**Kick-off: motor positioner for offset satellite dishes**

Our dish and mast-bracket customers want a motor that lets one household dish reach every satellite on the arc. We will make a positioner that sits between mast and dish, turns the dish about the polar axis and obeys the receiver (DiSEqC 1.2). Plan for 30,000 a year at a factory cost under 30 euros and a mass under 4 kg, so that one person can lift it onto a roof mast.

**Dish.** Up to 1.2 m and 12 kg. Its own clamp closes on a plain round 51 mm post and needs 140 mm of straight length. Its elevation scale runs from 20° to 50°.

**Mast.** 40 to 63.5 mm, often short: take no more than 120 mm of its length. Mounting and aiming should need one size of spanner.

**Motion.** Latitudes 15° to 75°, and 75° of sweep either side of centre. It must turn against 15 N m, and reach 2.5°/s with a balanced dish on 18 V. Reckon with ten moves of 50° a day for ten years. The installer must be able to jog it at the mast.

**Supply.** Only the coaxial lead, on 75 ohm F connectors: 13 or 18 V, 500 mA in all, of which the converter on the dish takes 150 mA.

**Weather.** Outdoors in rain, −25 to +70 °C. An 80 km/h wind puts 470 N on the dish post. In a gale the dish twists the unit with 150 N m about its turning axis, and it must hold that with no current. Free play at the dish may be 0.3° at most.

**Means.** We have presses, moulding machines, pressure die-casting, turning and milling, gear cutting, paint and plating lines, and electronics assembly. Regular suppliers cover forgings, extrusions, foundry work, powder metal, rubber, springs, wire, spinning, tube work and heat treatment.

The designer's answer:

**What the wind asks and the receiver allows**

The receiver leaves 350 mA for us. The wind asks for 150 N m at rest, ten times the running torque. So the drive can be weak and slow, but whatever holds the dish must be strong and use no current.

The 470 N acts about 125 mm below the housing. With ball bearings 56.5 mm apart on the output shaft, the upper one sees 470 × 133 / 56.5 = 1.1 kN and the lower one 1.6 kN. A 6003 and a 6004, rated 3.25 and 5 kN at rest, carry that; whatever the drive adds comes on top.

**A worm that stays put without current**

A linear actuator on a 100 mm arm would need 193 mm of stroke for ±75°. At the ends its lever shrinks to 26 mm, so 150 N m becomes 5.8 kN in an exposed rod. A spur train alone would let the wind turn the motor, and a brake would need current to release, on top of the motor's.

A single-start worm on a 50-tooth wheel locks by friction. Its lead angle is 4.9°, so it holds if tooth friction exceeds tan 4.9° × cos 20° = 0.08. Two starts would need about 0.16, which greased steel won't promise.

At the wheel's 31.4 mm pitch radius, 150 N m is 4.8 kN on the teeth. At module 1.25 and 12 mm width, the root sees roughly 4,800 / (12 × 1.25 × 0.4) = 800 MPa. That rules out a bronze wheel, so worm and wheel are both case-hardened 16MnCr5. A throated wheel would spread the contact, but it needs its own hob and can't be wound down past a worm already in place. The cost aim favours plain helical teeth.

The worm sits near the lower bearing, which takes 4.8 / cos 20° × 46 / 56.5 = 4.2 kN of the tooth load. With the wind's 1.6 kN that makes 5.8 kN, over a 6004's static rating of 5 kN, so its races may dent in a gale. That is a static safety of 5 / 5.8 = 0.9, and handbooks ask about 0.5 of a bearing that turns this slowly and needn't run quietly.

**From 350 mA to 15 N m**

A brushed 18 V motor, free at 5,600 rpm, drives five spur stages: 45/15, 45/15, 58/14, 40/14 and 42/18, together 249:1. With the worm that makes 12,430:1, so 2.5°/s needs 5,180 rpm. Taking 0.94 a spur stage and 0.28 for the worm with its thrust washers, 15 N m needs 15 / (12,430 × 0.73 × 0.28) = 5.9 mN m, or about 0.2 A at 30 mN m/A. The board limits the motor to 0.3 A, which gives about 22 N m.

The motor pinion and first two gears are moulded, in acetal and PA6 by turns. The last three are sintered steel, because the final mesh carries about 107 N. Sintering gives each wheel and pinion in one pressing. The last gear sits on the worm; the others run between two 1.5 mm galvanised plates, built as a module on the bench.

A magnet on the motor's rear shaft gives one count a turn, 0.03° at the dish. A moulded cam trips limit switches just past 75°, and a lug under the wheel meets cast ribs at about 80°.

**A post bent to suit the dish's scale**

On a straight post the dish would have to be set below zero on its own scale, since satellites lie 3° to 9° off square to the polar axis. A 35° bend brings the setting to 26° to 32°.

The post is A356 aluminium, 51 mm with a 3 mm wall, gravity die-cast round a sand core, since no steel core would draw from a bent hollow. Steel with the same wall would weigh 0.8 kg against 0.28 kg, three quarters of our mass margin, and would need a welded hub. The casting brings its own: two jaws that an M8 bolt draws onto flats on the shaft. At 12 kN of bolt force the 14.3 mm wide flats stay shut to 12 × 14.3 = 170 N m. Tightened by torque, the bolt may give only 9 kN, and 9 × 14.3 = 129 N m falls short of 150, so wider flats or a tighter bolt must be worked out.

The shaft is turned from 42CrMo4, 20 mm in diameter.

**Any mast, any latitude**

The bracket is one stamping of 3 mm S355, 105 mm along the mast. Two ribs in its web seat the mast; two U-bolts and toothed clamps draw it in. A welded bracket would add a welding jig and a further operation to every unit.

The housing tilts between the cheeks on two M8 pivot bolts, and two more in slots of 80 mm radius lock it. Wind puts at most 470 N × 0.145 m = 68 N m on this joint, or 0.43 kN at each lock bolt. A degree scale and pointers show the latitude.

**Castings that take the worm's thrust**

Housing and cover are die-cast A380. At this volume the dies pay for bosses, bearing seats and pockets that would otherwise be milled; only seats, rims, lug faces, the seal's groove and holes are machined. Casting asks for draft and even walls, with ribs carrying load.

The worm's 4.8 kN goes one way into a wedge, the other way into the wall behind its fixed bush, 5.6 mm thick above the rim step, whose stress is still to be worked out. Ribs lead it on toward the bearing boss, and four M5 screws straddle the worm.

**Rain outside, no inner wire across a joint**

A sponge cord seals the seam, foam the control panel, a lip seal the shaft. Three 2 mm drains at the low edge let the housing breathe. The ASA panel carries two F sockets, two jog buttons and two lamps, and leans 30° so that leads leave downward. Behind it stands the main board; a second board carries the Hall and limit switches. Five wires join the boards and two reach the motor. None crosses a moving joint.

Motor, bearings, seals, switches, sockets, pins and screws are bought.

**Setting the mesh with the lid on**

After the shaft seal and dowels, the worm goes into the lower housing, then bell crank, wedge and retaining plate. The shaft, with wheel, cam and lower bearing, is wound down into mesh. Panel, sensor board and gear module follow, then the cover, the dish post and the bracket.

Closing the cover can shift the mesh, so it is set afterwards through two plugged holes in the roof. One screw sets worm depth through the bell crank; the other limits the sprung wedge to 0.06 mm of end play. Both can be reset in service. With the cover off and the motor unplugged, the gear module lifts out after two screws.

**Against the brief**

- Sweep ±75° and latitude 15° to 75°: met for the unit itself. At 75° latitude the post swings close under the bracket's cheeks, so room for the dish's clamp there is to be tested; if it fouls, the cheeks must be cut back.
- 15 N m: met by calculation on 18 and 13 V, where a hot motor can still draw 12 V / 38 Ω = 0.32 A; to be tested.
- 2.5°/s with a balanced dish on 18 V: to be tested. Against 15 N m expect about 1.6°/s.
- Supply: to be tested. Motor 300, relays 13 and logic 30 mA make about 345 of 350, so the motor's current limit may be off by hardly 2%. The shunt R12 must set it lower, which the 0.2 A for 15 N m allows.
- F connectors and jog buttons: provided. DiSEqC 1.2: the controller's software isn't in the model yet; it must be written and its commands tested.
- 150 N m without current: to be tested. The lock relies on friction, and the unthroated teeth touch at points, at an estimated 3,100 to 3,900 MPa where the case dents from about 4,200.
- Mast grip: not met by friction on any mast in the range, to be tested with tighter nuts once the fastening stands them. Friction holds about 155 N m on a 50 mm mast, some 125 on a 40 mm one and 155 × 63.5 / 50 = 197 on the largest. At 75° latitude the 150 N m alone puts 145 on the mast. Swung fully aside, the post's middle stands about 0.17 m from the mast's centre, where side wind adds 470 N × 0.17 m = 80, so the clamp's teeth must bite.
- 470 N wind and 12 kg dish: to be tested. The latitude lock's friction holds 290 N m against the wind's 68, and the dish's 120 N would need a 1.8 m arm to use up the rest, but with the gale's twist the lower bearing goes over its static rating.
- Free play 0.3°: to be tested. The worm's end play alone gives 0.06 / 31.4 = 0.11°, and the teeth as cut add about 0.12 / 31.4 = 0.22°, so the mesh screw must take some of that up. What heat and the wheel's run-out then leave has to be worked out.
- Dish post: met, 51 mm with 164 mm straight, setting 26° to 32°.
- Mast 40 to 63.5 mm: met; both ends of the range land on the clamp's teeth, though on the largest mast the legs end only about 1 mm past the nuts. Length used: met, 105 mm.
- One spanner: met, 13 mm on the mast nuts and the latitude bolts.
- Mass: met on an estimate of 3.3 kg, which leaves 0.7 kg for the stronger mast fastening.
- Ten years: about 200 motor hours at 2.5°/s, some 300 against 15 N m. Whether the brushes last isn't shown: the maker's figure is needed, and motor and gears are to be tested.
- Rain and −25 to +70 °C: to be tested. The housing sheds water but isn't tight, so the boards need a protective varnish.
- 30 euros: not costed; every piece must be priced before release. The one-piece bracket, sintered gears, plain wheel teeth, cast-in jaws and absence of a brake serve it.

One more danger: the mast nuts want 5 N m, and web and U-bolts yield at about 8. A 13 mm spanner soon gives 25 N m, and a yielded fastening can drop the dish from the roof. Before release the fastening in the model below must be made to stand 25, with U-bolt legs longer by the thickness it gains, so that nuts at 12 N m can hold 125 × 12 / 5 = 300 N m on a 40 mm mast; the extra steel, its cost and the crushing of thin masts have to be worked out.

design.py (build123d, millimetres) builds the pieces and their assembly, and ends with product, the parts list, where each made piece names the folder of its shop programs. Its other words: bodies: what moves as one, the first standing still; joins: how the copies of a body hold; joints: a tree, each at 0 in the pose drawn; holds_by: the pair that keeps a setting, or hand, or load; stops: copies that meet at the end of a range; couples: gears, screws, belts and cables; followers: pushed along until they touch; cables: drawn only; order: each copy with the way it comes from, and how far; show: about six seconds of the product at work; stands: false if it is held, hung or bolted down; mounted: what a wall, door or bench holds; carries: the load of its use; yearly: how many are made in a year; spec: the ratings, loads, sizes and flows of such a product; drives: what moves each axis; tools: tool points with their payload; tolerances: datums, sizes and fits that matter, by piece. Part 1 of 3:

FILE: design.py
"""Satellite dish positioner, DiSEqC 1.2: mast bracket, tilting gear housing and a worm-driven output tube."""

import functools
import math

from build123d import *


# ---- Pose: the mast runs along y, the tilt axis along z
LATITUDE, LATITUDE_MIN, LATITUDE_MAX = 32, 15, 75
TRAVEL = 75  # of the output, each way

# ---- Bracket: back of the web at x = 0, lower edge at y = 0
BRACKET_W, BRACKET_H, BRACKET_T, BRACKET_BEND_R = 110, 105, 3, 3
CHEEK_DEPTH, CHEEK_FOOT, CHEEK_KNEE, CHEEK_CORNER = 142, 121, 48, 8
PIVOT = (131, 89)
SLOT_R, SLOT_W, SLOT_RUN, PIVOT_HOLE = 80, 8.6, 6, 8.4  # the slot runs on past the highest latitude, for the pointer's tab
WEB_RIB_FOOT, WEB_RIB_CREST, WEB_RIB_VALLEY, WEB_RIB_H, WEB_RIB_BEND_R = 19.5, 10.3, 2.5, 4.2, 3
TICK_STEP, TICK_W, TICK_DEPTH, TICK_LENGTHS, TICK_R = 5, 1, 0.3, (7, 4.5), 73
POINTER_T, POINTER_TIP, WASHER_T, BOLT_HEAD = 1.5, 11, 1.6, 5.3
POINTER_HOLE, TAB_W, TAB_AT, TAB_DEPTH, TAB_BEND_R = 8.2, 8.3, 8.7, 2.6, 0.75  # a tab in the slot keeps the pointer true within 0.3 degrees
MID_HEIGHT = BRACKET_W / 2 + WASHER_T + BOLT_HEAD  # the plane midway between the cheeks

# ---- Mast fastening, for masts of 40 to 63.5; drawn set for 50
# The nuts take 5 N m, which is 3 kN a leg; the web and the U-bolts (8.8) that lie against it give way at 4.8.
# Ribs and V then press on the mast with 31 kN: at a friction of 0.2 they hold 155 N m on a mast of 50, and the teeth bite besides.
U_SPAN, U_FIRST, U_PITCH, U_HOLE, U_WEB_HOLE, U_WEB_SPAN = 88, 16, 73, 9, 11.5, 85  # the web's holes clear the U-bolts' bends
U_ROD, U_BEND_R, U_BACK = 7.14, 8, 6.6
U_LEG, U_THREAD = 101, 72  # length of the legs
CLAMP_X, CLAMP_L, CLAMP_W, CLAMP_H, CLAMP_T = -73, 108, 24, 40, 2  # mast clamps
CLAMP_END_H, CLAMP_NOTCH_H, CLAMP_NOTCH, CLAMP_MOUTH, CLAMP_TEETH, CLAMP_TOOTH_R = 7, 18, 7.5, 26, 4, 1  # the teeth's tips lie on a V of 80 degrees
CLAMP_HORN, CLAMP_SHOULDER = 3.5, (40, 16)
CLAMP_RIB_L, CLAMP_RIB_W, CLAMP_RIB_H, CLAMP_RIB_R = 50, 3.4, 1.2, 1.5

# ---- Housing frame: origin on the lower face at the output axis; X forward, Y across, Z up the axis
PIVOT_X, BOLT_Z = 14, 5
LOCK_X = PIVOT_X - SLOT_R
REAR_X, NOSE_X, HALF_W, SEAM_Z = -73, 80, 51.5, 19
SIDE_DRAFT, FACE_DRAFT, DRAFT, LONG_DRAFT, LEAST_DRAFT, SHUT_OFF = 2.5, 2, 2, 1, 0.6, 3
WALL, FLOOR, COVER_WALL, COVER_REAR_WALL = 3.3, 2.5, 2.1, 3.2
RIB_W = 2.2
STOCK = 0.4  # cast on where a face is machined
PROW_X, PROW_R, PROW_SLOPE = 66, 130, 44
REAR_EDGE_R, SIDE_EDGE_R = 5, 2
CROWN_R, EDGE_R, NOSE_R, NOSE_Z, ROOF_R = 400, 17, 49, 30, 420  # top of the cover
VISOR, VISOR_FOOT_Z, VISOR_TOP_Z, VISOR_LEDGE, VISOR_STEP = 6.5, 32, 66, 3, 0.8
SEAM_GAP, RIM_STOCK = 0.4, 0.3
GASKET_D, GASKET_SQUEEZE, GASKET_INSET, GASKET_CORNER = 1.6, 0.55, 1.6, 1.3  # a sponge cord, which the groove grips and the cover's tongue squeezes by a third
GROOVE_W, GROOVE_DEPTH, TONGUE_W, FOAM_LEAD = 1.5, 1.8, 1, 2
LUG_FACE = BRACKET_W / 2 - BRACKET_T - 0.03
PIVOT_LUG_R, PIVOT_LUG_Y, LOCK_LUG, LOCK_LUG_Y, LOCK_LUG_R = 8, 41, (-72.9, -57), 38, 7
BOLT_BOSS_R, BOLT_BOSS_Y, BOLT_DRILL_DEPTH, BOLT_THREAD = 6.5, 29, 19.5, 17.5
DRAIN_X, DRAIN_PITCH, DRAIN_D = -66, 27, 2  # open, at the lowest edge: the housing sheds rain and breathes, and is not tight
GUARD_R, GUARD_L, GUARD_T, GUARD_H = 36, 14, 3, 4  # three low ribs round the collar
DIAL_R, DIAL_LENGTHS, DIAL_W, DIAL_DEPTH = 35, (5.5, 3.5, 3.5), 0.8, 0.3
LABEL_L, LABEL_W, LABEL_T, LABEL_Z = 26, 10, 0.15, 50.5

# ---- Worm stage
WORM_MODULE, WHEEL_TEETH, WORM_PITCH_D, WORM_BACKLASH, WHEEL_BACKLASH = 1.25, 50, 14.5, 0.08, 0.04
LEAD_ANGLE = math.degrees(math.asin(WORM_MODULE / WORM_PITCH_D))
WORM_LEAD = round(math.pi * WORM_MODULE / math.cos(math.radians(LEAD_ANGLE)), 3)
WHEEL_PITCH_D = WHEEL_TEETH * WORM_LEAD / math.pi
WORM_X, WORM_Z = round((WHEEL_PITCH_D + WORM_PITCH_D) / 2, 1), SEAM_Z
WORM_D, WORM_ROOT_D, WORM_L = WORM_PITCH_D + 2 * WORM_MODULE, WORM_PITCH_D - 2.5 * WORM_MODULE, 20
WORM_GROOVE = round(WORM_LEAD / 2 + WORM_BACKLASH - 2.5 * WORM_MODULE * math.tan(math.radians(20)), 2)  # at the root
WORM_BODY_D, WORM_SEAT_D, WORM_FLAT, JOURNAL_D, JOURNAL_PLAY, JOURNAL_L = 11.2, 10, 4.2, 8, 0.04, 8.5
WORM_SEAT, WORM_HEEL = (29.2, 33.2), -17  # along the worm, which points to -Y
THRUST_D, THRUST_T = 14, 1
END_PLAY = 0.06  # set by one turn of the wedge screw from tight; the housing shrinks 0.03 more than the worm at -25 C
BUSH_W, BUSH_L, BUSH_PLAY, BUSH_PROUD, BUSH_LEDGE, BUSH_RIM, KEEPER_Y = 12, 8, 0.1, 0.7, 3.4, 1.3, -40
FIXED_BUSH_Y, FREE_BUSH_Y, FREE_BUSH_ROOM = -WORM_SEAT[1] - THRUST_T, -WORM_HEEL + END_PLAY + THRUST_T, 0.4
WHEEL_W, WHEEL_RIM_R, WHEEL_WEB, WHEEL_HUB_R, WHEEL_HUB_TOP, WHEEL_NOSE_R = 12, 26.3, (17.8, 21.8), 15.5, 36.5, 13
FORGE_STOCK, FORGE_DRAFT, FORGE_FILLET, FORGE_CORNER, DIMPLE_R, DIMPLE_DEPTH = 1, 7, 3, 1.5, 8, 9
STOP_LUG_W, STOP_LUG_R, STOP_LUG_Z, STOP_BLOCK, RIB_T, RIB_TOP = 5, (26.9, 29.1), 7.5, (23, 31, 5.5), 3, 12
THRUST_RIB_X, TIE_RIB_X = (20.5, 24), (57.5, 60)
WHEEL_PIN_D, WHEEL_PIN_L, WHEEL_PIN_Z = 8, 35, 31

# ---- Housing screws: four straddle the worm, two stand at the rear
FRONT_SCREW_PITCH, FRONT_SCREW_Y, SCREW_PAD_W, SCREW_PAD_H = 22, 41.5, 11, 4
REAR_SCREW_X, REAR_SCREW_Y, REAR_SCREW_SINK, REAR_SCREW_RECESS = -53, 42.5, 2, 10.5
FRONT_SCREWS = [(WORM_X + i * FRONT_SCREW_PITCH / 2, s * FRONT_SCREW_Y) for s in (-1, 1) for i in (-1, 1)]
REAR_SCREWS = [(REAR_SCREW_X, s * REAR_SCREW_Y) for s in (-1, 1)]
DECK_Z = WORM_Z + BUSH_W / 2  # the machined level at which cover, gear module and retaining plate seat
BOSS_R, BOSS_INNER_Y, SCREW_HOLE, POST_R = 4.8, 36.7, 5.5, 3.7
COLUMN_R, COVER_THREAD, COVER_DRILL = 4.5, 14, 17
DOWELS, DOWEL_D, DOWEL_L, DOWEL_DEPTH, DOWEL_SLIP = [(69, 0), (-38, -41.5)], 4, 12, 6.5, 0.05
M4_THREAD, M4_DRILL, M3_THREAD, M3_DRILL = 10, 12.5, 6, 8.5

# ---- Output shaft and its bearings
SHAFT_D, SHAFT_FOOT, SHAFT_SLIP, SHANK_D = 20, -33, 0.06, 19.8  # the slip leaves room for the zinc on the stub and under the seal
SHAFT_FLATS, FLAT_RAMP, SHAFT_COLLAR_D, SHAFT_COLLAR_T, SHAFT_BORE, SHAFT_BORE_L = 14, 30, 24, 2, 13, 30
BEARING_GRIP, COVER_GRIP, BEARING_SLIP = 0.012, 0.02, 0.01  # the lower bearing stays on the shaft and the upper one in the cover; their other rings slide
WHEEL_GRIP = 0.045
STEEL_GRIP, SOFT_GRIP = 0.01, 0.03  # of m6 pins: in steel, and in sheet or aluminium
SHIM_D, SHIM_BORE, SHIM_T, SHAFT_FLOAT = 22, 17.2, 0.6, 0.1  # the lower bearing takes the dish's weight and the upper one the wind's lift; a shim is chosen to leave 0.05 to 0.1
LOWER_BEARING, LOWER_BEARING_Z = (20, 27, 42, 12), 2.5  # 6004: bore, inner ring, outside, width
UPPER_BEARING, UPPER_BEARING_Z = (17, 22.8, 35, 10), 60  # 6003
SEAL_D, SEAL_W, SEAL_Z, RELIEF_D, LIP_D = 30, 5, -3.5, 37, 22
SPIGOT_D, SPIGOT_H, BEARING_BOSS_WALL = 36, 5, 3
UPPER_RELIEF_D, UPPER_RELIEF_H = 29, 4
ROOF_RIB_Z = 66

# ---- Backlash adjuster
WEDGE_W, WEDGE_T, WEDGE_Z, WEDGE_ANGLE = 18, 8, (11, 22), 7
WEDGE_HOLE_Y, SPRING_PITCH, SPRING_HOLE, SPRING_SEAT_Z = 3.6, 10.8, 4.3, 15
SPRING_D, SPRING_WIRE, SPRING_FREE, SPRING_COILS = 4, 0.5, 14, 8  # 6 N each; the wedge takes up 0.4 of end play either way
POCKET_Z = 4
CRANK_PIVOT, CRANK_Y, CRANK_T, CRANK_HUB_R, CRANK_NOSE_Z, CRANK_ARM, CRANK_ARM_Z = (52, 21.3), 22.1, 5.6, 3.3, 16, 7.5, 23
CRANK_PIN_D, CRANK_PIN_L = 4, 16
MESH_SCREW, MESH_COLLAR = (CRANK_PIVOT[0] + CRANK_ARM, CRANK_Y), 1.5
RETAINER_T, RETAINER_PITCH, RETAINER_CORNER, ACCESS_HOLE = 2.5, 18, 2, 3.5
RETAINER_SCREWS = [(MESH_SCREW[0], CRANK_Y + s * RETAINER_PITCH / 2) for s in (-1, 1)]  # either side of the mesh screw, which takes 1.2 kN in a gale
RETAINER_OUTLINE = [(28, 36), (28, 23), (32, 19), (47, 19), (54, 8), (65, 8), (65, 36)]
PEDESTAL_WALL = 2.8
GUIDE_R, GUIDE_HOLE, GUIDE_FOOT, GUIDE_TOPS = 4, 5, 34, (72, 78.5)  # two guides lead a key through the closed cover to the mesh screw and the wedge screw
BUNG_D, BUNG_T, BUNG_L, BUNG_GRIP = 8, 1.5, 6, 0.4

# ---- Gear module: drawn in the housing's XZ plane, z outward along -Y
STAGES = [(0.5, 15, 45), (0.5, 15, 45), (0.5, 14, 58), (0.7, 14, 40), (0.7, 18, 42)]  # module, pinion, wheel
STAGE_ANGLES = [0, 0, 0, -20, -80]  # from each pinion to its wheel
SHIFT, GEAR_BACKLASH = 0.3, 0.06  # pinions are shifted out and wheels in
DRIVE_BACKLASH, GATE_ROOM = 0.16, 0.3  # for the bent feet of the module, and for the gate marks of its moulded gears
MOTOR_FACE, PLATE_T, SPACER_L, SPACER_D, END_FLOAT = 19.4, 1.5, 14, 4.2, 0.2
GEAR_START, GEAR_END = MOTOR_FACE + PLATE_T + END_FLOAT, MOTOR_FACE + SPACER_L - END_FLOAT
FIRST_LEVELS, SECOND_LEVELS, THIRD_LEVELS, FOURTH_LEVELS = (24.6, 29.4, 32.4), (25.4, 28.4), (24.5, 28.9), (25.1, 28.4)
PINION_LEVELS, DRIVE_GEAR_W, DRIVE_HUB_R = (28.9, 33), 3.6, 7.5
GEAR_PIN_D, GEAR_PIN_L, GEAR_BORE, GEAR_LAND, FAST_HUB_R, SLOW_HUB_R = 3, 16, 3.12, 7.8, 2.8, 3.2
GEAR_PIN_SLIP, GEAR_PIN_LEAD, GEAR_PIN_POSITION = 0.1, 0.4, 0.06  # in the frame plate; the reaming jigs hold the holes of both plates to this position
SPACERS = [(-40, 36), (15, 64), (59.5, 44)]  # self-clinching standoffs, pressed into holes of their shanks' size
PLATE_TOP = [(69, 46), (20, 69), (10, 69), (8, 56), (-16, 56), (-22, 60), (-45.5, 60), (-45.5, 31)]
PLATE_LOW, PLATE_STEP, PLATE_CORNER = 34, (-14, -11), 1.5
FEET, FOOT_HOLE_Y, FOOT_END, FOOT_CORNER = [(-31.5, -14.5), (54.8, PLATE_TOP[0][0])], 42, 46.8, 3.5
FOOT_SCREWS_X, FOOT_DOWELS_X = (-19.3, 64.4), (-26.5, 58.2)  # the front dowel stands in a reamed hole, and the rear one in a slot
FOOT_DOWEL_D, FOOT_DOWEL_L, FOOT_DOWEL_DEPTH, FOOT_SLOT_W, FOOT_SLOT_L = 3, 8, 5, 3.1, 4.3
MOTOR_D, MOTOR_L, MOTOR_BOSS_D, MOTOR_SHAFT_D, MOTOR_SCREW_PITCH, MOTOR_TAIL, MOTOR_TAG_R = 24.4, 30.8, 6.4, 2, 17, 21.5, 9.5
MAGNET_D, MAGNET_T, MAGNET_Y, MOTOR_FLAT, PUSH_BORE = 16, 4, 19, 0.5, 1.95

# ---- Limits and sensor board
CAM_WALL, CAM_TOP, CAM_LOBE_R, CAM_FLAT, CAM_RAMP, CAM_OVERRUN = 2, 31.7, 22.1, 5, 29, 3.5
LIMIT_ANGLES, LIMIT_TIP_R, LIMIT_PLUNGER, LIMIT_STROKE = (65, 115), 20.6, 2.2, 2
LIMIT_L, LIMIT_W, LIMIT_H, LIMIT_PIN_PITCH = 13.3, 6.5, 5.3, 4
BOARD_T, BOARD_CORNER, BOARD_HOLE = 1.6, 2, 3.2
SENSOR_Z, SENSOR_BOX, SENSOR_CUT_R, SENSOR_POSTS = 32.5, (-42, 20, 12.5, 45), 19.5, [(-36, 40), (7, 39)]
SENSOR_SOCKET, MOTOR_SOCKET = (-17, 39), (-34, 30)
PLUG_PITCH, PLUG_PIN, PLUG_GRIP, SOCKET_H, SOCKET_W = 2, 0.5, 0.06, 6, 4.5  # JST PH

# ---- Panel: origin on its face between the sockets, z outward along the sockets
PANEL_X, PANEL_Z, PANEL_LEAN = -73.2, 21.8, 30
PANEL_HALF_W, PANEL_BOTTOM, PANEL_TOP, PANEL_CORNER, PANEL_CROWN_R, PANEL_GAP = 41.45, 7.5, 43.5, 10, 300, 0.2
NOTCH_HALF_W, NOTCH_DRAFT = 42, 1.5
PANEL_WALL, PANEL_FIELD, PANEL_FIELD_DEPTH = 2.5, 2.8, 0.5
FLANGE_DEPTH, FLANGE_T, FLANGE_W, FLANGE_FOOT, FOAM_T, FOAM_CREST = 6.3, 1.8, 4.1, 14.5, 3.45, 2.4
SOCKET_PITCH, WELL_D, WELL_WALL, WELL_RIM, WELL_FLOOR, WELL_FLOOR_T = 22, 16.4, 1.3, 1.8, -5.5, 2
F_THREAD, F_PITCH, F_TIP, F_HOLE, F_BODY, F_LEG_PITCH, F_NUT_AF, F_NUT_T = 9.525, 0.794, 9.9, 9.8, 11, 9, 11, 2.4  # 3/8-32 UNEF, IEC 61169-24
BUTTON_PITCH, BUTTON_UP, BUTTON_D, BUTTON_TOP = 58, 5.3, 10.5, 2.4
RING_D, RING_TOP, RING_DISH_D, RING_DISH = 16.4, 1.9, 13.4, 0.5
BUTTON_WALL, BRIM_D, BRIM_T, TACT_W, TACT_BODY, TACT_H, TACT_LEGS = 0.85, 13.4, 1.2, 6, 3.5, 9.5, (6.5, 4.5)
LAMP_DOWN, LAMP_D, LAMP_TIP, LAMP_LEGS = 6, 3, 4.6, 2.54
MAIN_DEPTH, MAIN_BOX, MAIN_SCREWS, MAIN_SOCKET = 11.5, (-36, 36, -27, 12.5), [(-22, -8.5), (22, -8.5)], (28.5, -18.5)
PANEL_BOSS_R, PANEL_PILOT = 2.8, 2.3
F_CORNER, F_KEY_H, F_KEY_WALL, F_WASHER_D, F_WASHER_T, F_WASHER_SET = 0.8, 3, 1.5, 13, 0.5, 0.4
LAMP_CORD, LAMP_GLAND, LAMP_GLAND_H, LAMP_BOSS_R = 1, 4.6, 1.3, 3.4

# ---- Output tube
TUBE_D, TUBE_BEND, TUBE_BEND_R, TUBE_KNEE, TUBE_LEG = 51, 35, 45, 52, 178
COLLAR_D, COLLAR_T, COLLAR_GAP, COLLAR_FILLET, COLLAR_EDGE = 64, 4, 1.5, 3, 1.2
CROSS_Z, CROSS_SEAT, CROSS_RECESS, CROSS_HOLE, NUT_POCKET = -18, 15, 15.5, 8.1, 13.3
PARTING_W, PARTING_H = 0.8, 0.25  # the die's seam; it is dressed off beyond the root, where the dish is clamped
TUBE_WALL, CAP_SEAT_D, CAP_SEAT_L = 3, 47, 10
JAW_BOSS_D, JAW_HUB_R, JAW_SLIT, JAW_TOP, JAW_BOTTOM, JAW_RIB, JAW_STOCK, JAW_LEAD = 22, 13.5, 5, -6.5, -33, 4, 1, 1
CAP_D, CAP_T, CAP_LINE = 56, 2, 0.6
CAP_PLUG, CAP_WALL, CAP_PLAY, CAP_BARB, CAP_GROOVE = 9, 1.2, 0.1, 0.3, (5, 8)
CAP_DRAIN_W, CAP_DRAIN_H = 3, 0.7

UP, DOWN = (Align.CENTER, Align.CENTER, Align.MIN), (Align.CENTER, Align.CENTER, Align.MAX)


def sin(degrees):
    return math.sin(math.radians(degrees))


def cos(degrees):
    return math.cos(math.radians(degrees))


def tan(degrees):
    return math.tan(math.radians(degrees))


def polar(r, angle, about=(0, 0)):
    return (about[0] + r * cos(angle), about[1] + r * sin(angle))


def facing(point, way):
    """A place whose z points that way."""
    return Location(Plane(point, z_dir=way))


def cone(x, y, r, tip, root, draft=DRAFT):
    """A round boss or core along z: radius r at its tip, wider at its root."""
    height = abs(tip - root)
    return Solid.make_cone(r + height * tan(draft), r, height, Plane((x, y, root), z_dir=(0, 0, tip - root)))


def pad(x0, x1, y0, y1, tip, root, corner=1.5, draft=DRAFT):
    """A block or core along z with round corners: these sizes at its tip, wider at its root."""
    grow = abs(tip - root) * tan(draft)
    with BuildPart() as p:
        with BuildSketch(Plane(((x0 + x1) / 2, (y0 + y1) / 2, root), x_dir=(1, 0, 0), z_dir=(0, 0, tip - root))):
            Rectangle(abs(x1 - x0) + 2 * grow, abs(y1 - y0) + 2 * grow)
        extrude(amount=abs(tip - root), taper=draft)
        fillet(p.edges().filter_by(lambda e: abs(e.center().Z - (tip + root) / 2) < 0.01), corner)
    return p.part


def rod(x, y, d, z0, z1):
    return Solid.make_cylinder(d / 2, abs(z1 - z0), Plane((x, y, min(z0, z1))))


def revolved(points):
    """A body of revolution about z through (radius, z) points."""
    with BuildPart() as p:
        with BuildSketch(Plane.XZ):
            Polygon(*points, align=None)
        revolve(axis=Axis.Z)
    return p.part


def blind_hole(d, depth, thread=0, thread_depth=0):
    """A drilled hole from z = 0 down, with the drill's point and, if tapped, its thread."""
    mouth = [(thread / 2, 0), (thread / 2, -thread_depth), (d / 2, -thread_depth)] if thread else [(d / 2, 0)]
    return revolved([(0, 0), *mouth, (d / 2, -depth), (0, -depth - d / 2 / tan(70))])


def rounded_outline(points, radius):
    with BuildSketch() as s:
        Polygon(*points, align=None)
        fillet(s.vertices(), radius)
    return s.sketch


def bent_section(points, radii, thickness):
    """The section of a bent sheet about its middle line; radii are inside radii, one a corner."""
    edges, start = [], Vector(points[0])
    for a, b, c, r in zip(points, points[1:], points[2:], radii):
        into, out = (Vector(b) - Vector(a)).normalized(), (Vector(c) - Vector(b)).normalized()
        back = (r + thickness / 2) * tan(into.get_angle(out) / 2)
        edges += [Edge.make_line(start, Vector(b) - into * back), Edge.make_tangent_arc(Vector(b) - into * back, into, Vector(b) + out * back)]
        start = Vector(b) + out * back
    return Face(Wire([*edges, Edge.make_line(start, points[-1])]).offset_2d(thickness / 2))


# ======== Bracket and mast fastening

CHEEK_OUTLINE = [(CHEEK_FOOT, 0), (CHEEK_DEPTH, CHEEK_KNEE), (CHEEK_DEPTH, BRACKET_H)]
WEB_LINE = [(BRACKET_T / 2, WEB_RIB_VALLEY), (BRACKET_T / 2 - WEB_RIB_H, WEB_RIB_CREST), (BRACKET_T / 2, WEB_RIB_FOOT),
            (BRACKET_T / 2, (BRACKET_W - BRACKET_T) / 2), (CHEEK_DEPTH, (BRACKET_W - BRACKET_T) / 2)]  # x, z from the middle outward
WEB_RADII = [WEB_RIB_BEND_R] * 3 + [BRACKET_BEND_R]
U_ROWS = (U_FIRST, U_FIRST + U_PITCH)
TICKS = [(270 - latitude, TICK_LENGTHS[k % 2]) for k, latitude in enumerate(range(LATITUDE_MIN, LATITUDE_MAX + 1, TICK_STEP))]  # angle, length


def cheek_slot():
    return SlotArc(Edge.make_circle(SLOT_R, Plane(PIVOT), 270 - LATITUDE_MAX - SLOT_RUN, 270 - LATITUDE_MIN), SLOT_W, mode=Mode.PRIVATE)


def make_bracket():
    section = bent_section([(x, -z) for x, z in WEB_LINE[::-1]] + WEB_LINE, WEB_RADII[::-1] + WEB_RADII, BRACKET_T)
    with BuildPart() as p:
        extrude(Plane.XZ * section, BRACKET_H, dir=(0, 1, 0))
        with BuildSketch() as cheek:
            Polygon((-10, 0), *CHEEK_OUTLINE, (-10, BRACKET_H), align=None)
            fillet(cheek.vertices().filter_by(lambda v: v.X > 0), CHEEK_CORNER)
            add(cheek_slot(), mode=Mode.SUBTRACT)
            with Locations(PIVOT):
                Circle(PIVOT_HOLE / 2, mode=Mode.SUBTRACT)
        extrude(amount=BRACKET_W, both=True, mode=Mode.INTERSECT)
        with BuildSketch(Plane.XY.offset(BRACKET_W / 2), Plane.XY.offset(-BRACKET_W / 2)):  # latitude scales
            for angle, length in TICKS:
                with Locations(polar(TICK_R - length / 2, angle, PIVOT)):
                    SlotOverall(length, TICK_W, rotation=angle)
        extrude(amount=TICK_DEPTH, both=True, mode=Mode.SUBTRACT)
        with BuildSketch(Plane.YZ):
            with Locations(*[(y, s * U_WEB_SPAN / 2) for y in U_ROWS for s in (-1, 1)]):
                Circle(U_WEB_HOLE / 2)
        extrude(amount=BRACKET_T, mode=Mode.SUBTRACT)
    return p.part


def make_u_bolt():
    """Lies in XY with its legs toward -x; the M8 threads are rolled up from the rod."""
    half = U_SPAN / 2
    with BuildPart() as p:
        with BuildLine():
            FilletPolyline((-U_LEG, -half), (U_BACK, -half), (U_BACK, half), (-U_LEG, half), radius=U_BEND_R)
        with BuildSketch(Plane((-U_LEG, -half, 0), z_dir=(1, 0, 0))):
            Circle(U_ROD / 2)
        sweep()
        with Locations(*[facing((-U_LEG, s * half, 0), (1, 0, 0)) for s in (-1, 1)]):
            Cylinder(8 / 2, U_THREAD, align=UP)
    return p.part


def clamp_edge():
    """The toothed edge of a clamp's flange, as (along, height) from one end to the other."""
    step, rise = (CLAMP_MOUTH - CLAMP_NOTCH) / CLAMP_TEETH, (CLAMP_H - CLAMP_NOTCH_H) / CLAMP_TEETH
    half = [(CLAMP_NOTCH + (k + 1) * step, CLAMP_NOTCH_H + (k + up) * rise) for k in range(CLAMP_TEETH) for up in (0, 1)]
    half += [(CLAMP_MOUTH + CLAMP_HORN, CLAMP_H), CLAMP_SHOULDER, (CLAMP_L / 2, CLAMP_END_H)]
    return [(-x, z) for x, z in half[::-1]] + half


def make_mast_clamp():
    """A channel along x, its back on z = 0 and its toothed flanges toward the mast."""
    side, mid = (CLAMP_W - CLAMP_T) / 2, CLAMP_T / 2
    section = bent_section([(-side, CLAMP_H + 2), (-side, mid), (side, mid), (side, CLAMP_H + 2)], [CLAMP_T] * 2, CLAMP_T)
    with BuildPart() as rib:
        with BuildSketch():
            RectangleRounded(CLAMP_RIB_L + 2 * CLAMP_RIB_H, CLAMP_RIB_W + 2 * CLAMP_RIB_H, CLAMP_RIB_R + CLAMP_RIB_H)
        extrude(amount=CLAMP_RIB_H, taper=45)
    with BuildPart() as p:
        extrude(Plane.YZ * section, CLAMP_L / 2, both=True)
        with BuildSketch(Plane.XZ) as flange:
            Polygon((-CLAMP_L / 2, -1), (CLAMP_L / 2, -1), *clamp_edge()[::-1], align=None)
            fillet(flange.vertices().filter_by(lambda v: v.Y > 0), CLAMP_TOOTH_R)
        extrude(amount=CLAMP_W, both=True, mode=Mode.INTERSECT)
        add(Pos(0, 0, CLAMP_T) * rib.part)
        add(rib.part, mode=Mode.SUBTRACT)
        with GridLocations(U_SPAN, 0, 2, 1):
            Hole(U_HOLE / 2)
    return p.part


POINTER_TURN = math.degrees(math.asin(TAB_AT / 2 / SLOT_R))  # the tab lies on the slot's arc, and the tip points at the pivot


def pointer_outline(tab_end):
    """The washer with its tip toward +x, and its tab running flat along +y."""
    with BuildSketch() as s:
        Circle(16 / 2)
        Polygon((0, 0), *[polar(r, POINTER_TURN + a) for r, a in ((7.9, -32), (POINTER_TIP, 0), (7.9, 32))], align=None)
        fillet(s.vertices().sort_by(Axis.X)[-1], POINTER_T / 2)
        Rectangle(TAB_W, tab_end, align=(Align.CENTER, Align.MIN))
    return s.sketch.face()


def make_pointer_washer():
    mid = POINTER_T / 2
    section = bent_section([(-16, mid), (TAB_AT, mid), (TAB_AT, -TAB_DEPTH - 1)], [TAB_BEND_R], POINTER_T)
    with BuildPart() as p:
        extrude(Plane.YZ * section, 16, both=True)
        extrude(Plane.XY.offset(-TAB_DEPTH) * pointer_outline(TAB_AT + POINTER_T), TAB_DEPTH + POINTER_T, dir=(0, 0, 1), mode=Mode.INTERSECT)
        Hole(POINTER_HOLE / 2)
    return p.part


def make_mirrored_pointer_washer():
    """The same blank with its tab bent the other way, for the other cheek."""
    with BuildPart() as p:
        add(mirror(make_pointer_washer(), Plane.YZ, mode=Mode.PRIVATE))
    return p.part


# ======== Housing


def panel_plane(depth):
    """Parallel to the panel's face and that far behind it, in the panel's frame."""
    return Plane((0, 0, -depth / cos(PANEL_LEAN)), x_dir=(1, 0, 0), z_dir=(0, sin(PANEL_LEAN), cos(PANEL_LEAN)))


PANEL = Location(Plane((PANEL_X, 0, PANEL_Z), x_dir=(0, -1, 0), z_dir=(-cos(PANEL_LEAN), 0, -sin(PANEL_LEAN))))


def panel_outline(grow, half_w=None, lean=0, bottom=None):
    """The panel's arched outline, grown all round; with lean its sides close in upward from the seam."""
    half_w, r = half_w or PANEL_HALF_W + grow, PANEL_CROWN_R + grow
    low, top = (bottom or PANEL_BOTTOM - grow) - PANEL_Z, PANEL_TOP + grow - PANEL_Z
    shoulder = top - r + math.sqrt(r ** 2 - half_w ** 2)
    wide, narrow = (half_w - (y + PANEL_Z - SEAM_Z) * tan(lean) for y in (low, shoulder))
    with BuildSketch() as s:
        with BuildLine():
            Polyline((narrow, shoulder), (wide, low), (-wide, low), (-narrow, shoulder))
            ThreePointArc((-narrow, shoulder), (0, top), (narrow, shoulder))
        make_face()
        fillet(s.vertices().group_by(Axis.Y)[-1], PANEL_CORNER + grow)
        fillet(s.vertices().group_by(Axis.Y)[0], 0.6)
    return s.sketch.face()


def panel_notch(lean, depth):
    """The opening for the panel in a rear wall, in the housing's frame."""
    face = panel_plane(-3) * panel_outline(PANEL_GAP, NOTCH_HALF_W, lean)
    return PANEL * Solid.extrude(face, (0, 0, -(depth + 3) / cos(PANEL_LEAN)))


def seam_outline(inset=0.0):
    """The housing's plan at the seam."""
    half, r = HALF_W - inset, CROWN_R - inset
    corner_x = NOSE_X - CROWN_R + math.sqrt(r ** 2 - half ** 2)
    with BuildSketch() as s:
        with BuildLine():
            Polyline((corner_x, half), (REAR_X + inset, half), (REAR_X + inset, -half), (corner_x, -half))
            ThreePointArc((corner_x, -half), (NOSE_X - inset, 0), (corner_x, half))
        make_face()
        fillet(s.vertices().filter_by(lambda v: v.X > 0), EDGE_R - inset)
    return s.sketch.face()


def gasket_outline(outward=0.0):
    """The line of the gasket, or one that far outside it."""
    with BuildSketch() as s:
        add(seam_outline(GASKET_INSET - outward))
        fillet(s.vertices().group_by(Axis.X)[0], GASKET_CORNER + outward)
    return s.sketch.face()


@functools.cache
def housing_body(wall=0.0, floor=0.0):
    """The lower housing's plain outside or, with wall and floor, the room in it."""
    centre = PROW_X - PROW_R
    prow = PROW_R - floor * tan(PROW_SLOPE / 2)
    with BuildPart() as p:
        extrude(Plane.XY.offset(SEAM_Z) * seam_outline(wall), SEAM_Z - floor, dir=(0, 0, -1), taper=SIDE_DRAFT)
        bottom = p.faces().sort_by(Axis.Z)[0].edges().sort_by(Axis.X)
        fillet(bottom[0], REAR_EDGE_R - floor)
        if not wall:
            fillet(p.edges().filter_by(lambda e: e.center().Z < 0.1 and abs(e.center().Y) > 40 and e.length > 60), SIDE_EDGE_R)
        with BuildSketch(Plane.XZ.shift_origin((centre, 0, 0))):
            Polygon((0, floor - 5), (prow - 5 / tan(PROW_SLOPE), floor - 5), (prow + 30 / tan(PROW_SLOPE), floor + 30), (0, floor + 30), align=None)
        revolve(axis=Axis((centre, 0, 0), (0, 0, 1)), mode=Mode.INTERSECT)
    return p.part


def side_lug(x0, x1, inner_y, low, radius):
    """A lug on the +Y side, round below, whose flank the cheek bears on."""
    lean = (SEAM_Z - low) * tan(LONG_DRAFT)
    with BuildPart() as p:
        with BuildSketch(Plane.XZ) as s:
            Polygon((x0 + lean, low), (x1 - lean, low), (x1, SEAM_Z), (x0, SEAM_Z), align=None)
            fillet(s.vertices().group_by(Axis.Y)[0], radius)
        extrude(amount=-HALF_W - 5)
        with BuildSketch(Plane.YZ):
            Polygon((inner_y + 3, low - 1), (LUG_FACE + 0.2, low - 1), (LUG_FACE + 0.7, SEAM_Z), (inner_y - 19, SEAM_Z), align=None)
        extrude(amount=100, both=True, mode=Mode.INTERSECT)
    return p.part


def both_sides(*shapes):
    return [*shapes, *(shape.mirror(Plane.XZ) for shape in shapes)]


def bolt_boss(x):
    """The boss inside the +Y wall for an M8 thread."""
    with BuildPart() as p:
        with BuildSketch(Plane.XZ.offset(-BOLT_BOSS_Y)) as s:
            with Locations((x, 1)):
                Trapezoid(2 * BOLT_BOSS_R + 0.8, BOLT_Z + BOLT_BOSS_R - 1, 90 - DRAFT, align=(Align.CENTER, Align.MIN))
            fillet(s.vertices().group_by(Axis.Y)[-1], BOLT_BOSS_R - 0.5)
        extrude(amount=BOLT_BOSS_Y - HALF_W)
        split(bisect_by=Plane((x, BOLT_BOSS_Y, 1), z_dir=(0, cos(DRAFT), -sin(DRAFT))))
    return p.part


def bolt_cores():
    """The pins of the +Y slide, which core the M8 holes."""
    return [facing((x, LUG_FACE, BOLT_Z), (0, 1, 0)) * cone(0, 0, 2.5, 1 - BOLT_DRILL_DEPTH, 2) for x in (PIVOT_X, LOCK_X)]


def wall_boss(x, y, r, draft=DRAFT):
    """A boss from the floor to the deck, joined to the side wall."""
    return pad(x - r, x + r, y - math.copysign(r, y), math.copysign(HALF_W + r, y), DECK_Z + STOCK, FLOOR - 1, r - 0.5, draft)


def wall_rib(x, y, tip, root, draft=DRAFT, width=RIB_W):
    return pad(x - width / 2, x + width / 2, y, math.copysign(HALF_W, y), tip, root, 0.5, draft)


WEDGE_Y = FREE_BUSH_Y + BUSH_L
WEDGE_BACK = [(WEDGE_Y + WEDGE_T + (z - WEDGE_Z[1]) * tan(WEDGE_ANGLE), z) for z in (POCKET_Z, DECK_Z + 1)]
MODULE_POSTS, MODULE_DOWELS = ([(x, -FOOT_HOLE_Y) for x in places] for places in (FOOT_SCREWS_X, FOOT_DOWELS_X))
PANEL_RIB_X = PANEL_X + FLANGE_DEPTH + FLANGE_T + 0.3
RIM_Z, RIM_W = SEAM_Z - RIM_STOCK, WALL + 0.4
GROOVE_Z = RIM_Z - GROOVE_DEPTH
BUSH_FLOOR = WORM_Z - BUSH_W / 2
DIAL_TICKS = [(angle, DIAL_LENGTHS[k % 3]) for k, angle in enumerate(range(-TRAVEL, TRAVEL + 1, TICK_STEP))]


def adjuster_pockets():
    """The cast pockets for the wedge, the bell crank and its pin."""
    half, top = WEDGE_W / 2 + 0.3, DECK_Z + 1
    with BuildPart() as wedge:
        add(pad(WORM_X - half, WORM_X + half, WEDGE_Y - 0.4, WEDGE_Y + 15, POCKET_Z, top, 0.3, 1.5))
        split(bisect_by=Plane((0, *WEDGE_BACK[0]), z_dir=(0, -cos(WEDGE_ANGLE), sin(WEDGE_ANGLE))))
    with BuildPart() as cradle:
        with BuildSketch(Plane.XZ.offset(-CRANK_Y)):
            r, (x, z) = CRANK_PIN_D / 2 + 0.02, CRANK_PIVOT
            with BuildLine():
                ThreePointArc(polar(r, 183, (x, z)), (x, z - r), polar(r, -3, (x, z)))
                Polyline(polar(r, 183, (x, z)), (x - r - (top - z) * tan(3), top), (x + r + (top - z) * tan(3), top), polar(r, -3, (x, z)))
            make_face()
        extrude(amount=CRANK_PIN_L / 2 + 1.5, both=True)
    slot = pad(WORM_X + BUSH_W / 2, CRANK_PIVOT[0] + 15, CRANK_Y - CRANK_T / 2 - 0.1, CRANK_Y + CRANK_T / 2 + 0.1, POCKET_Z + 4, top, 0.5, 1.5)
    beside_bush = [pad(x, WORM_X + half, FREE_BUSH_Y - 1, WEDGE_Y + 2, floor, top, 0.3, 1.5)  # it steps over the bush's ledge
                   for x, floor in ((WORM_X, BUSH_FLOOR + STOCK), (WORM_X + BUSH_W / 2, POCKET_Z + 4))]
    return [wedge.part, cradle.part, slot, *beside_bush]


@functools.cache
def housing_casting():
    deck, root, boss_r = DECK_Z + STOCK, FLOOR - 1, LOWER_BEARING[2] / 2 + BEARING_BOSS_WALL
    boss_top, bush_low = LOWER_BEARING_Z + LOWER_BEARING[3], BUSH_FLOOR + STOCK
    pad_x = (FRONT_SCREWS[0][0] - SCREW_PAD_W / 2, FRONT_SCREWS[1][0] + SCREW_PAD_W / 2)
    pedestal = WEDGE_W / 2 + 0.5 + PEDESTAL_WALL
    with BuildPart() as inside:
        add([wall_boss(x, y, BOSS_R, 1.5) for x, y in FRONT_SCREWS + REAR_SCREWS])
        add(pad(FRONT_SCREWS[0][0], FRONT_SCREWS[1][0], FIXED_BUSH_Y - BUSH_PROUD, -HALF_W, deck, root, draft=1.5))  # seat of the fixed bush
        add(both_sides(bolt_boss(PIVOT_X), bolt_boss(LOCK_X)))
        add([wall_boss(x, y, POST_R, LONG_DRAFT) for x, y in MODULE_POSTS])
        add([pad(x0, x + FOOT_DOWEL_D, y + FOOT_DOWEL_D, y - FOOT_DOWEL_D, deck, root, FOOT_DOWEL_D - 0.5, LONG_DRAFT)  # for the gear module's dowels
             for x0, (x, y) in zip((FOOT_DOWELS_X[0] - FOOT_DOWEL_D, FRONT_SCREWS[1][0]), MODULE_POSTS)])
        add([*(cone(x, y, 3.3, SENSOR_Z, root, 1.5) for x, y in SENSOR_POSTS), *(cone(x, y, POST_R - 0.2, deck, root, 1.5) for x, y in DOWELS)])
        add([wall_rib(x, y, SEAM_Z - 3, root) for x, y in SENSOR_POSTS + DOWELS[1:]])
        add(pad(DOWELS[0][0], NOSE_X, -RIB_T / 2, RIB_T / 2, SEAM_Z - 1, root, 0.5))
        add(both_sides(pad(PANEL_RIB_X, PANEL_RIB_X + 2.2, PANEL_HALF_W - 1, HALF_W, SEAM_Z - 0.5, root, 0.5)))  # behind the panel's flange
        add(pad(WORM_X - pedestal, WORM_X + pedestal, FREE_BUSH_Y + BUSH_PROUD, BOSS_INNER_Y + 0.5, deck, root, 3, 1.5))
        add(pad(WORM_X - RIB_T / 2, WORM_X + RIB_T / 2, BOSS_INNER_Y, HALF_W, deck, root, 0.5, 1.5))  # backs the wedge
        add(pad(CRANK_PIVOT[0] - 4.8, CRANK_PIVOT[0] + 5.5, CRANK_Y - CRANK_PIN_L / 2 - 0.5, RETAINER_SCREWS[1][1], deck, root, draft=LONG_DRAFT))
        add([cone(x, y, POST_R, deck, root, LONG_DRAFT) for x, y in RETAINER_SCREWS])
        add(cone(0, 0, WHEEL_PITCH_D / 2 + WORM_MODULE + 0.5, 0, deck + 1), mode=Mode.SUBTRACT)
        add(cone(0, 0, boss_r, boss_top, root))
        add(pad(-RIB_T / 2, RIB_T / 2, -HALF_W, HALF_W, RIB_TOP, root, 0.5))  # its two arms stop the wheel's lug at 80 degrees
        add(both_sides(pad(0, STOP_BLOCK[2] - RIB_T / 2, *STOP_BLOCK[:2], RIB_TOP, root, 1)))
        add(pad(THRUST_RIB_X[0] - 7, THRUST_RIB_X[0] + 1, -SHAFT_D / 2 - 8, -SHAFT_D / 2, RIB_TOP, root, 0.5))  # blends the thrust rib into the bearing's boss
        add(pad(*THRUST_RIB_X, -FRONT_SCREW_Y + 1, -SHAFT_D / 2, RIB_TOP, root, 0.5))  # this and the next take the worm's thrust off the fixed bush's seat
        add(pad(*TIE_RIB_X, -FOOT_HOLE_Y, RETAINER_SCREWS[0][1], DECK_Z - 1, root, 0.5, LONG_DRAFT))
        add(pad(0, NOSE_X, -RIB_T / 2, RIB_T / 2, WORM_Z - WORM_D / 2 - 2, root, 0.5))
        add(adjuster_pockets(), mode=Mode.SUBTRACT)
        add(housing_body(1.5, 1.2).fuse(Solid.extrude_taper(Plane.XY.offset(SEAM_Z) * seam_outline(WALL - 0.15), (0, 0, SENSOR_Z - SEAM_Z + 1), DRAFT)), mode=Mode.INTERSECT)
    with BuildPart() as p:
        add(housing_body())
        add(both_sides(side_lug(PIVOT_X - PIVOT_LUG_R - 0.5, PIVOT_X + PIVOT_LUG_R + 0.5, PIVOT_LUG_Y, BOLT_Z - PIVOT_LUG_R, PIVOT_LUG_R - 0.5),
                       side_lug(*LOCK_LUG, LOCK_LUG_Y, BOLT_Z - LOCK_LUG_R, LOCK_LUG_R - 0.3)))
        add(both_sides(pad(*pad_x, FRONT_SCREW_Y - SCREW_PAD_W / 2, FRONT_SCREW_Y + SCREW_PAD_W / 2, -SCREW_PAD_H, FLOOR, 3, 8)))
        with PolarLocations(GUARD_R, 3, 90, 270):
            add(pad(-GUARD_T / 2, GUARD_T / 2, -GUARD_L / 2, GUARD_L / 2, -GUARD_H, 0, 1, 5))
        add(cone(0, 0, SPIGOT_D / 2, -SPIGOT_H, 0))
        add(housing_body(WALL, FLOOR), mode=Mode.SUBTRACT)
        add(inside.part)
        add(panel_notch(-NOTCH_DRAFT, FLANGE_DEPTH + FLANGE_T + 0.1), mode=Mode.SUBTRACT)
        with BuildSketch():  # degree scale, read at the collar's pointer
            for angle, length in DIAL_TICKS:
                with Locations(polar(DIAL_R + length / 2, angle)):
                    Rectangle(length, DIAL_W, rotation=angle)
        extrude(amount=DIAL_DEPTH, mode=Mode.SUBTRACT)
        cores = [cone(0, 0, LOWER_BEARING[2] / 2 - 0.8, LOWER_BEARING_Z + STOCK, boss_top + 1),
                 cone(0, 0, SEAL_D / 2 - 0.6, SEAL_Z + STOCK, boss_top), cone(0, 0, LIP_D / 2, -SPIGOT_H - 1, boss_top, 3),
                 *both_sides(*bolt_cores())]
        cores += [pad(WORM_X - BUSH_W / 2 + 0.8, WORM_X + BUSH_W / 2 - 0.8, y0, y1, bush_low, deck + 1, 0.8)
                  for y0, y1 in ((FIXED_BUSH_Y - BUSH_L + 0.65, FIXED_BUSH_Y + 3), (FREE_BUSH_Y - 3, WEDGE_Y + 2))]
        cores += [pad(WORM_X - BUSH_W / 2 + ledge, WORM_X + BUSH_W / 2 - ledge, y0, y1, FLOOR + 0.5, bush_low + 1, 0.8)  # the fixed bush lies on the rim of a well, the free one on two ledges
                  for ledge, y0, y1 in ((BUSH_RIM, FIXED_BUSH_Y - BUSH_L + 1.05, FIXED_BUSH_Y - 3.5), (BUSH_LEDGE, FREE_BUSH_Y - 0.5, WEDGE_Y + 2))]
        cores += [cone(x, y, REAR_SCREW_RECESS / 2, REAR_SCREW_SINK, -3, 5) for x, y in REAR_SCREWS]
        cores += [cone(x, y, 2.15, tip, end) for x, y in FRONT_SCREWS + REAR_SCREWS for tip, end in ((11.5, deck + 1), (10, -5))]
        cores += [cone(x, y, 1.25, DECK_Z - 8, deck + 1) for x, y in MODULE_POSTS + RETAINER_SCREWS]
        add(cores, mode=Mode.SUBTRACT)
    return p.part


BUSH_RELIEF_D, BUSH_RELIEF_ANGLE = 3, 10  # they clear the fixed bush's corners sideways, and spare the wall that takes the worm's thrust
BUSH_RELIEFS = [polar(BUSH_RELIEF_D / 2 - 0.05, 90 + s * BUSH_RELIEF_ANGLE, (WORM_X + s * BUSH_W / 2, FIXED_BUSH_Y - BUSH_L)) for s in (-1, 1)]
DRAINS = [(DRAIN_X, k * DRAIN_PITCH) for k in (-1, 0, 1)]


def make_lower_housing():
    boss_top, bearing_r = LOWER_BEARING_Z + LOWER_BEARING[3], (LOWER_BEARING[2] + BEARING_SLIP) / 2
    with BuildPart() as p:
        add(housing_casting())
        with BuildSketch(Plane.XY.offset(DECK_Z)):
            Rectangle(2 * NOSE_X, 2 * HALF_W)
            with Locations(*SENSOR_POSTS):
                Circle(5, mode=Mode.SUBTRACT)
        extrude(amount=1, mode=Mode.SUBTRACT)
        with BuildSketch(Plane.XY.offset(RIM_Z)):
            Rectangle(3 * NOSE_X, 3 * HALF_W)
            add(seam_outline(RIM_W), mode=Mode.SUBTRACT)
        extrude(amount=SENSOR_Z - RIM_Z, mode=Mode.SUBTRACT)
        with BuildSketch(Plane.XY.offset(GROOVE_Z)):
            add(gasket_outline(GROOVE_W / 2))
            add(gasket_outline(-GROOVE_W / 2), mode=Mode.SUBTRACT)
        extrude(amount=GROOVE_DEPTH, mode=Mode.SUBTRACT)
        with BuildSketch(Plane.XY.offset(BUSH_FLOOR)):
            with Locations((WORM_X, FIXED_BUSH_Y - BUSH_L)):
                Rectangle(BUSH_W, BUSH_L + 2, align=(Align.CENTER, Align.MIN))
            with Locations(*BUSH_RELIEFS):
                Circle(BUSH_RELIEF_D / 2)
            with Locations((WORM_X, FREE_BUSH_Y - 1)):
                Rectangle(BUSH_W + 2 * FREE_BUSH_ROOM, BUSH_L + 2, align=(Align.CENTER, Align.MIN))
        extrude(amount=BUSH_W + 1, mode=Mode.SUBTRACT)
        add(revolved([(0, SEAL_Z), (SEAL_D / 2, SEAL_Z), (SEAL_D / 2, SEAL_Z + SEAL_W - 0.5), (SEAL_D / 2 + 0.5, SEAL_Z + SEAL_W), (RELIEF_D / 2, SEAL_Z + SEAL_W),
                      (RELIEF_D / 2, LOWER_BEARING_Z), (bearing_r, LOWER_BEARING_Z), (bearing_r, boss_top - 0.5), (bearing_r + 0.5, boss_top), (0, boss_top)]), mode=Mode.SUBTRACT)
        for s in (-1, 1):
            split(bisect_by=Plane((0, s * LUG_FACE, 0), z_dir=(0, -s, 0)))
        with Locations(*[facing((x, s * LUG_FACE, BOLT_Z), (0, s, 0)) for x in (PIVOT_X, LOCK_X) for s in (-1, 1)]):
            add(blind_hole(6.8, BOLT_DRILL_DEPTH, 8, BOLT_THREAD), mode=Mode.SUBTRACT)
        add([rod(x, y, SCREW_HOLE, -SCREW_PAD_H, DECK_Z) for x, y in FRONT_SCREWS + REAR_SCREWS], mode=Mode.SUBTRACT)
        add([rod(x, y, DRAIN_D, -1, FLOOR + 1) for x, y in DRAINS], mode=Mode.SUBTRACT)
        with Locations(*[(x, y, DECK_Z) for x, y in MODULE_POSTS + RETAINER_SCREWS]):
            add(blind_hole(3.3, M4_DRILL, 4, M4_THREAD), mode=Mode.SUBTRACT)
        with Locations(*[(x, y, SENSOR_Z) for x, y in SENSOR_POSTS]):
            add(blind_hole(2.5, M3_DRILL, 3, M3_THREAD), mode=Mode.SUBTRACT)
        with Locations(*[(x, y, DECK_Z) for x, y in DOWELS]):
            add(blind_hole(DOWEL_D - 0.2, DOWEL_DEPTH + 1, DOWEL_D - SOFT_GRIP, DOWEL_DEPTH), mode=Mode.SUBTRACT)
        with Locations(*[(x, y, DECK_Z) for x, y in MODULE_DOWELS]):
            add(blind_hole(FOOT_DOWEL_D - 0.2, FOOT_DOWEL_DEPTH + 1, FOOT_DOWEL_D - SOFT_GRIP, FOOT_DOWEL_DEPTH), mode=Mode.SUBTRACT)
    return p.part


@functools.cache
def cover_body(inset=0.0):
    """The crowned roof, round nose and drafted sides, running on past the rear wall and the seam."""
    cx = NOSE_X - NOSE_R / cos(FACE_DRAFT) - (NOSE_Z - SEAM_Z) * tan(FACE_DRAFT)
    top, wide = NOSE_Z + NOSE_R - inset, HALF_W + 5
    shoulder = top - (CROWN_R - inset) + math.sqrt((CROWN_R - inset) ** 2 - wide ** 2)
    nose_axis = Axis((cx, 0, NOSE_Z), (0, 1, 0))
    with BuildSketch(Plane.YZ.offset(cx)) as crown:
        with BuildLine():
            ThreePointArc((-wide, shoulder), (0, top), (wide, shoulder))
            Polyline((wide, shoulder), (wide, NOSE_Z + 5), (-wide, NOSE_Z + 5), (-wide, shoulder))
        make_face()
    section = crown.sketch.face()
    with BuildPart() as p:
        revolve(section, Axis((cx, 0, NOSE_Z + NOSE_R - ROOF_R), (0, -1, 0)), 20)
        revolve(section, nose_axis, 90 - FACE_DRAFT)
        extrude(section.rotate(nose_axis, 90 - FACE_DRAFT), 30, dir=(sin(FACE_DRAFT), 0, -cos(FACE_DRAFT)))
        with BuildSketch(Plane.XZ):
            Polygon((-110, 0), (cx + 15, 0), (cx + 15, NOSE_Z + 15), (cx - 20, NOSE_Z + 15), (-110, NOSE_Z + 8), align=None)
        extrude(amount=wide, both=True)
        with BuildSketch(Plane.YZ):
            Polygon(*[(s * (HALF_W - inset - (z - SEAM_Z) * tan(SIDE_DRAFT)), z) for s, z in ((1, 10), (1, 90), (-1, 90), (-1, 10))], align=None)
        extrude(amount=95, both=True, mode=Mode.INTERSECT)
        fillet([e for e in p.edges() if abs(e.center().Y) > 40 and e.center().Z > 11 and e.center().X > -94], EDGE_R - inset)
    return p.part


def side_prism(points):
    """A prism across the housing through (X, Z) points."""
    with BuildPart() as p:
        with BuildSketch(Plane.XZ):
            Polygon(*points, align=None)
        extrude(amount=4 * HALF_W, both=True)
    return p.part


def rear_face(z):
    """The cover's rear face leans out toward the visor, so that the core half draws it."""
    return REAR_X - (z - SEAM_Z) * tan(LONG_DRAFT)


COVER_RIM_Z, TONGUE_Z = RIM_Z + SEAM_GAP, GROOVE_Z + GASKET_D - GASKET_SQUEEZE
COVER_Z = TONGUE_Z - STOCK  # as cast
VISOR_EDGE = [(rear_face(z) - out, z) for out, z in ((0, COVER_Z), ((VISOR_FOOT_Z - COVER_Z) * tan(SHUT_OFF), VISOR_FOOT_Z),
                                                   (2 * VISOR, 2 * VISOR_TOP_Z - VISOR_FOOT_Z))]
BUSH_KEEPER = (WORM_X, KEEPER_Y)  # a column that holds the fixed bush down, clear of the gear module
SHAFT_TOP = UPPER_BEARING_Z + UPPER_BEARING[3]
WEDGE_SCREW = (WORM_X, WEDGE_Y + WEDGE_HOLE_Y)
GUIDES = [(*screw, top) for screw, top in zip((MESH_SCREW, WEDGE_SCREW), GUIDE_TOPS)]

@functools.cache
def cover_casting():
    deck, roof, seat_r = DECK_Z - STOCK, NOSE_Z + NOSE_R, UPPER_BEARING[2] / 2
    inner_x, rim_x, lead_z = REAR_X + COVER_REAR_WALL, REAR_X + COVER_WALL, COVER_RIM_Z + FOAM_LEAD
    with BuildPart() as ledge:  # steps the visor's inside
        add(side_prism([(rear_face(z) - out, z) for z, out in ((COVER_RIM_Z, VISOR_LEDGE), (COVER_RIM_Z, 0), (90, 0), (90, VISOR_LEDGE))]))
        add(cover_body(COVER_WALL + VISOR_STEP), mode=Mode.SUBTRACT)
    with BuildPart() as room:
        add(cover_body(COVER_WALL))
        add(side_prism([(rear_face(0), 0), (rim_x, 0), (rim_x, COVER_RIM_Z), (inner_x, lead_z),  # the rear wall, with a lead-in for the panel's seal
                        (inner_x + (90 - lead_z) * tan(LEAST_DRAFT), 90), (rear_face(90), 90)]), mode=Mode.SUBTRACT)
        add(ledge.part, mode=Mode.SUBTRACT)
        bosses = [cone(x, y, r, deck, roof, LEAST_DRAFT) for places, r in ((FRONT_SCREWS + REAR_SCREWS, COLUMN_R), (DOWELS, POST_R - 0.4)) for x, y in places]
        bosses += [wall_rib(x, y, deck + 2, roof, LEAST_DRAFT) for x, y in [*FRONT_SCREWS, DOWELS[1], BUSH_KEEPER]]
        bosses += [wall_rib(x, y, deck + 2, roof, LEAST_DRAFT, 3 * RIB_W) for x, y in REAR_SCREWS]
        bosses += [pad(DOWELS[0][0], NOSE_X, -RIB_W / 2, RIB_W / 2, deck + 2, roof, 0.5, LONG_DRAFT)]
        bosses += [cone(*BUSH_KEEPER, POST_R - 1.2, deck, roof, LEAST_DRAFT), *(cone(x, y, GUIDE_R - 0.3, GUIDE_FOOT, roof, LEAST_DRAFT) for x, y, _ in GUIDES)]
        bosses += both_sides(pad(PANEL_RIB_X, PANEL_RIB_X + 1.8, PANEL_HALF_W - 1, HALF_W, COVER_RIM_Z + 1, roof, 0.5, LEAST_DRAFT))
        bosses += [cone(0, 0, seat_r + BEARING_BOSS_WALL, UPPER_BEARING_Z, roof),
                   pad(-1, 1, -HALF_W, HALF_W, ROOF_RIB_Z, roof, 0.5), pad(REAR_X + 10, NOSE_X, -1, 1, ROOF_RIB_Z, roof, 0.5)]
        add(bosses, mode=Mode.SUBTRACT)
        add([cone(0, 0, seat_r - 0.8, SHAFT_TOP - STOCK, UPPER_BEARING_Z - 1), cone(0, 0, UPPER_RELIEF_D / 2 - 0.5, SHAFT_TOP + UPPER_RELIEF_H, UPPER_BEARING_Z, 3)])
        add([cone(x, y, 1.5, DECK_Z + 12, deck - 1) for x, y in FRONT_SCREWS + REAR_SCREWS])
    with BuildPart() as p:
        add(cover_body())
        add([cone(x, y, GUIDE_R + 0.2, top, top - 10) for x, y, top in GUIDES])
        add(side_prism([*VISOR_EDGE, (100, 100), (100, COVER_Z)]), mode=Mode.INTERSECT)
        add(room.part, mode=Mode.SUBTRACT)
        add(panel_notch(NOTCH_DRAFT, FLANGE_DEPTH + 0.5), mode=Mode.SUBTRACT)
    return p.part


def make_cover():
    seat_r = (UPPER_BEARING[2] - COVER_GRIP) / 2
    with BuildPart() as p:
        add(cover_casting())
        split(bisect_by=Plane.XY.offset(TONGUE_Z))
        with BuildSketch(Plane.XY.offset(COVER_RIM_Z)):
            Rectangle(3 * NOSE_X, 3 * HALF_W)
            add(gasket_outline(TONGUE_W / 2), mode=Mode.SUBTRACT)
        extrude(amount=COVER_Z - COVER_RIM_Z, mode=Mode.SUBTRACT)
        add([rod(x, y, GUIDE_HOLE, GUIDE_FOOT, top) for x, y, top in GUIDES], mode=Mode.SUBTRACT)
        with BuildSketch(Plane.XY.offset(DECK_Z)):
            with Locations(*FRONT_SCREWS, *REAR_SCREWS, *DOWELS, BUSH_KEEPER):
                Circle(COLUMN_R + 0.5)
        extrude(amount=-1, mode=Mode.SUBTRACT)
        add(revolved([(0, UPPER_BEARING_Z), (seat_r + 0.5, UPPER_BEARING_Z), (seat_r, UPPER_BEARING_Z + 0.5), (seat_r, SHAFT_TOP), (0, SHAFT_TOP)]), mode=Mode.SUBTRACT)
        with Locations(*[facing((x, y, DECK_Z), (0, 0, -1)) for x, y in FRONT_SCREWS + REAR_SCREWS]):
            add(blind_hole(4.2, COVER_DRILL, 5, COVER_THREAD), mode=Mode.SUBTRACT)
        with Locations(*[facing((x, y, DECK_Z), (0, 0, -1)) for x, y in DOWELS]):
            add(blind_hole(DOWEL_D - 0.2, DOWEL_DEPTH + 1, DOWEL_D + DOWEL_SLIP, DOWEL_DEPTH), mode=Mode.SUBTRACT)
    return p.part


def make_gasket():
    """One length of cord, from one side of the panel round the nose to the other."""
    edges = [edge for edge in gasket_outline().edges() if abs(edge.center().Y) > 1 or edge.center().X > 0]
    rear, corner = REAR_X + GASKET_INSET, HALF_W - GASKET_INSET - GASKET_CORNER
    line = Wire([*edges, *(Edge.make_line((rear, s * corner), (rear, s * NOTCH_HALF_W)) for s in (-1, 1))])
    with BuildPart() as p:
        with BuildSketch(Plane(line @ 0, z_dir=line % 0)):
            Circle(GASKET_D / 2)
        sweep(path=line)
    return p.part


def make_bung():
    """A rubber plug; its head lies on z = 0."""
    r, stem = BUNG_D / 2, (GUIDE_HOLE + BUNG_GRIP) / 2
    return revolved([(0, BUNG_T), (r - 0.5, BUNG_T), (r, BUNG_T - 0.5), (r, 0), (stem, 0), (stem, 1 - BUNG_L), (stem - 0.6, -BUNG_L), (0, -BUNG_L)])


def make_label():
    with BuildPart() as p:
        with BuildSketch():
            RectangleRounded(LABEL_L, LABEL_W, 1)
        extrude(amount=LABEL_T)
    return p.part


# ======== Panel and boards

SOCKETS = [(s * SOCKET_PITCH / 2, 0) for s in (-1, 1)]
BUTTONS = [(s * BUTTON_PITCH / 2, BUTTON_UP) for s in (-1, 1)]
LAMPS = [(s * BUTTON_PITCH / 2, -LAMP_DOWN) for s in (-1, 1)]
LAMP_FOOT = LAMP_TIP - 5.3  # the top of its flange
BRIM_SEAT = BRIM_T * 0.8 - MAIN_DEPTH  # the brim is squeezed against the board
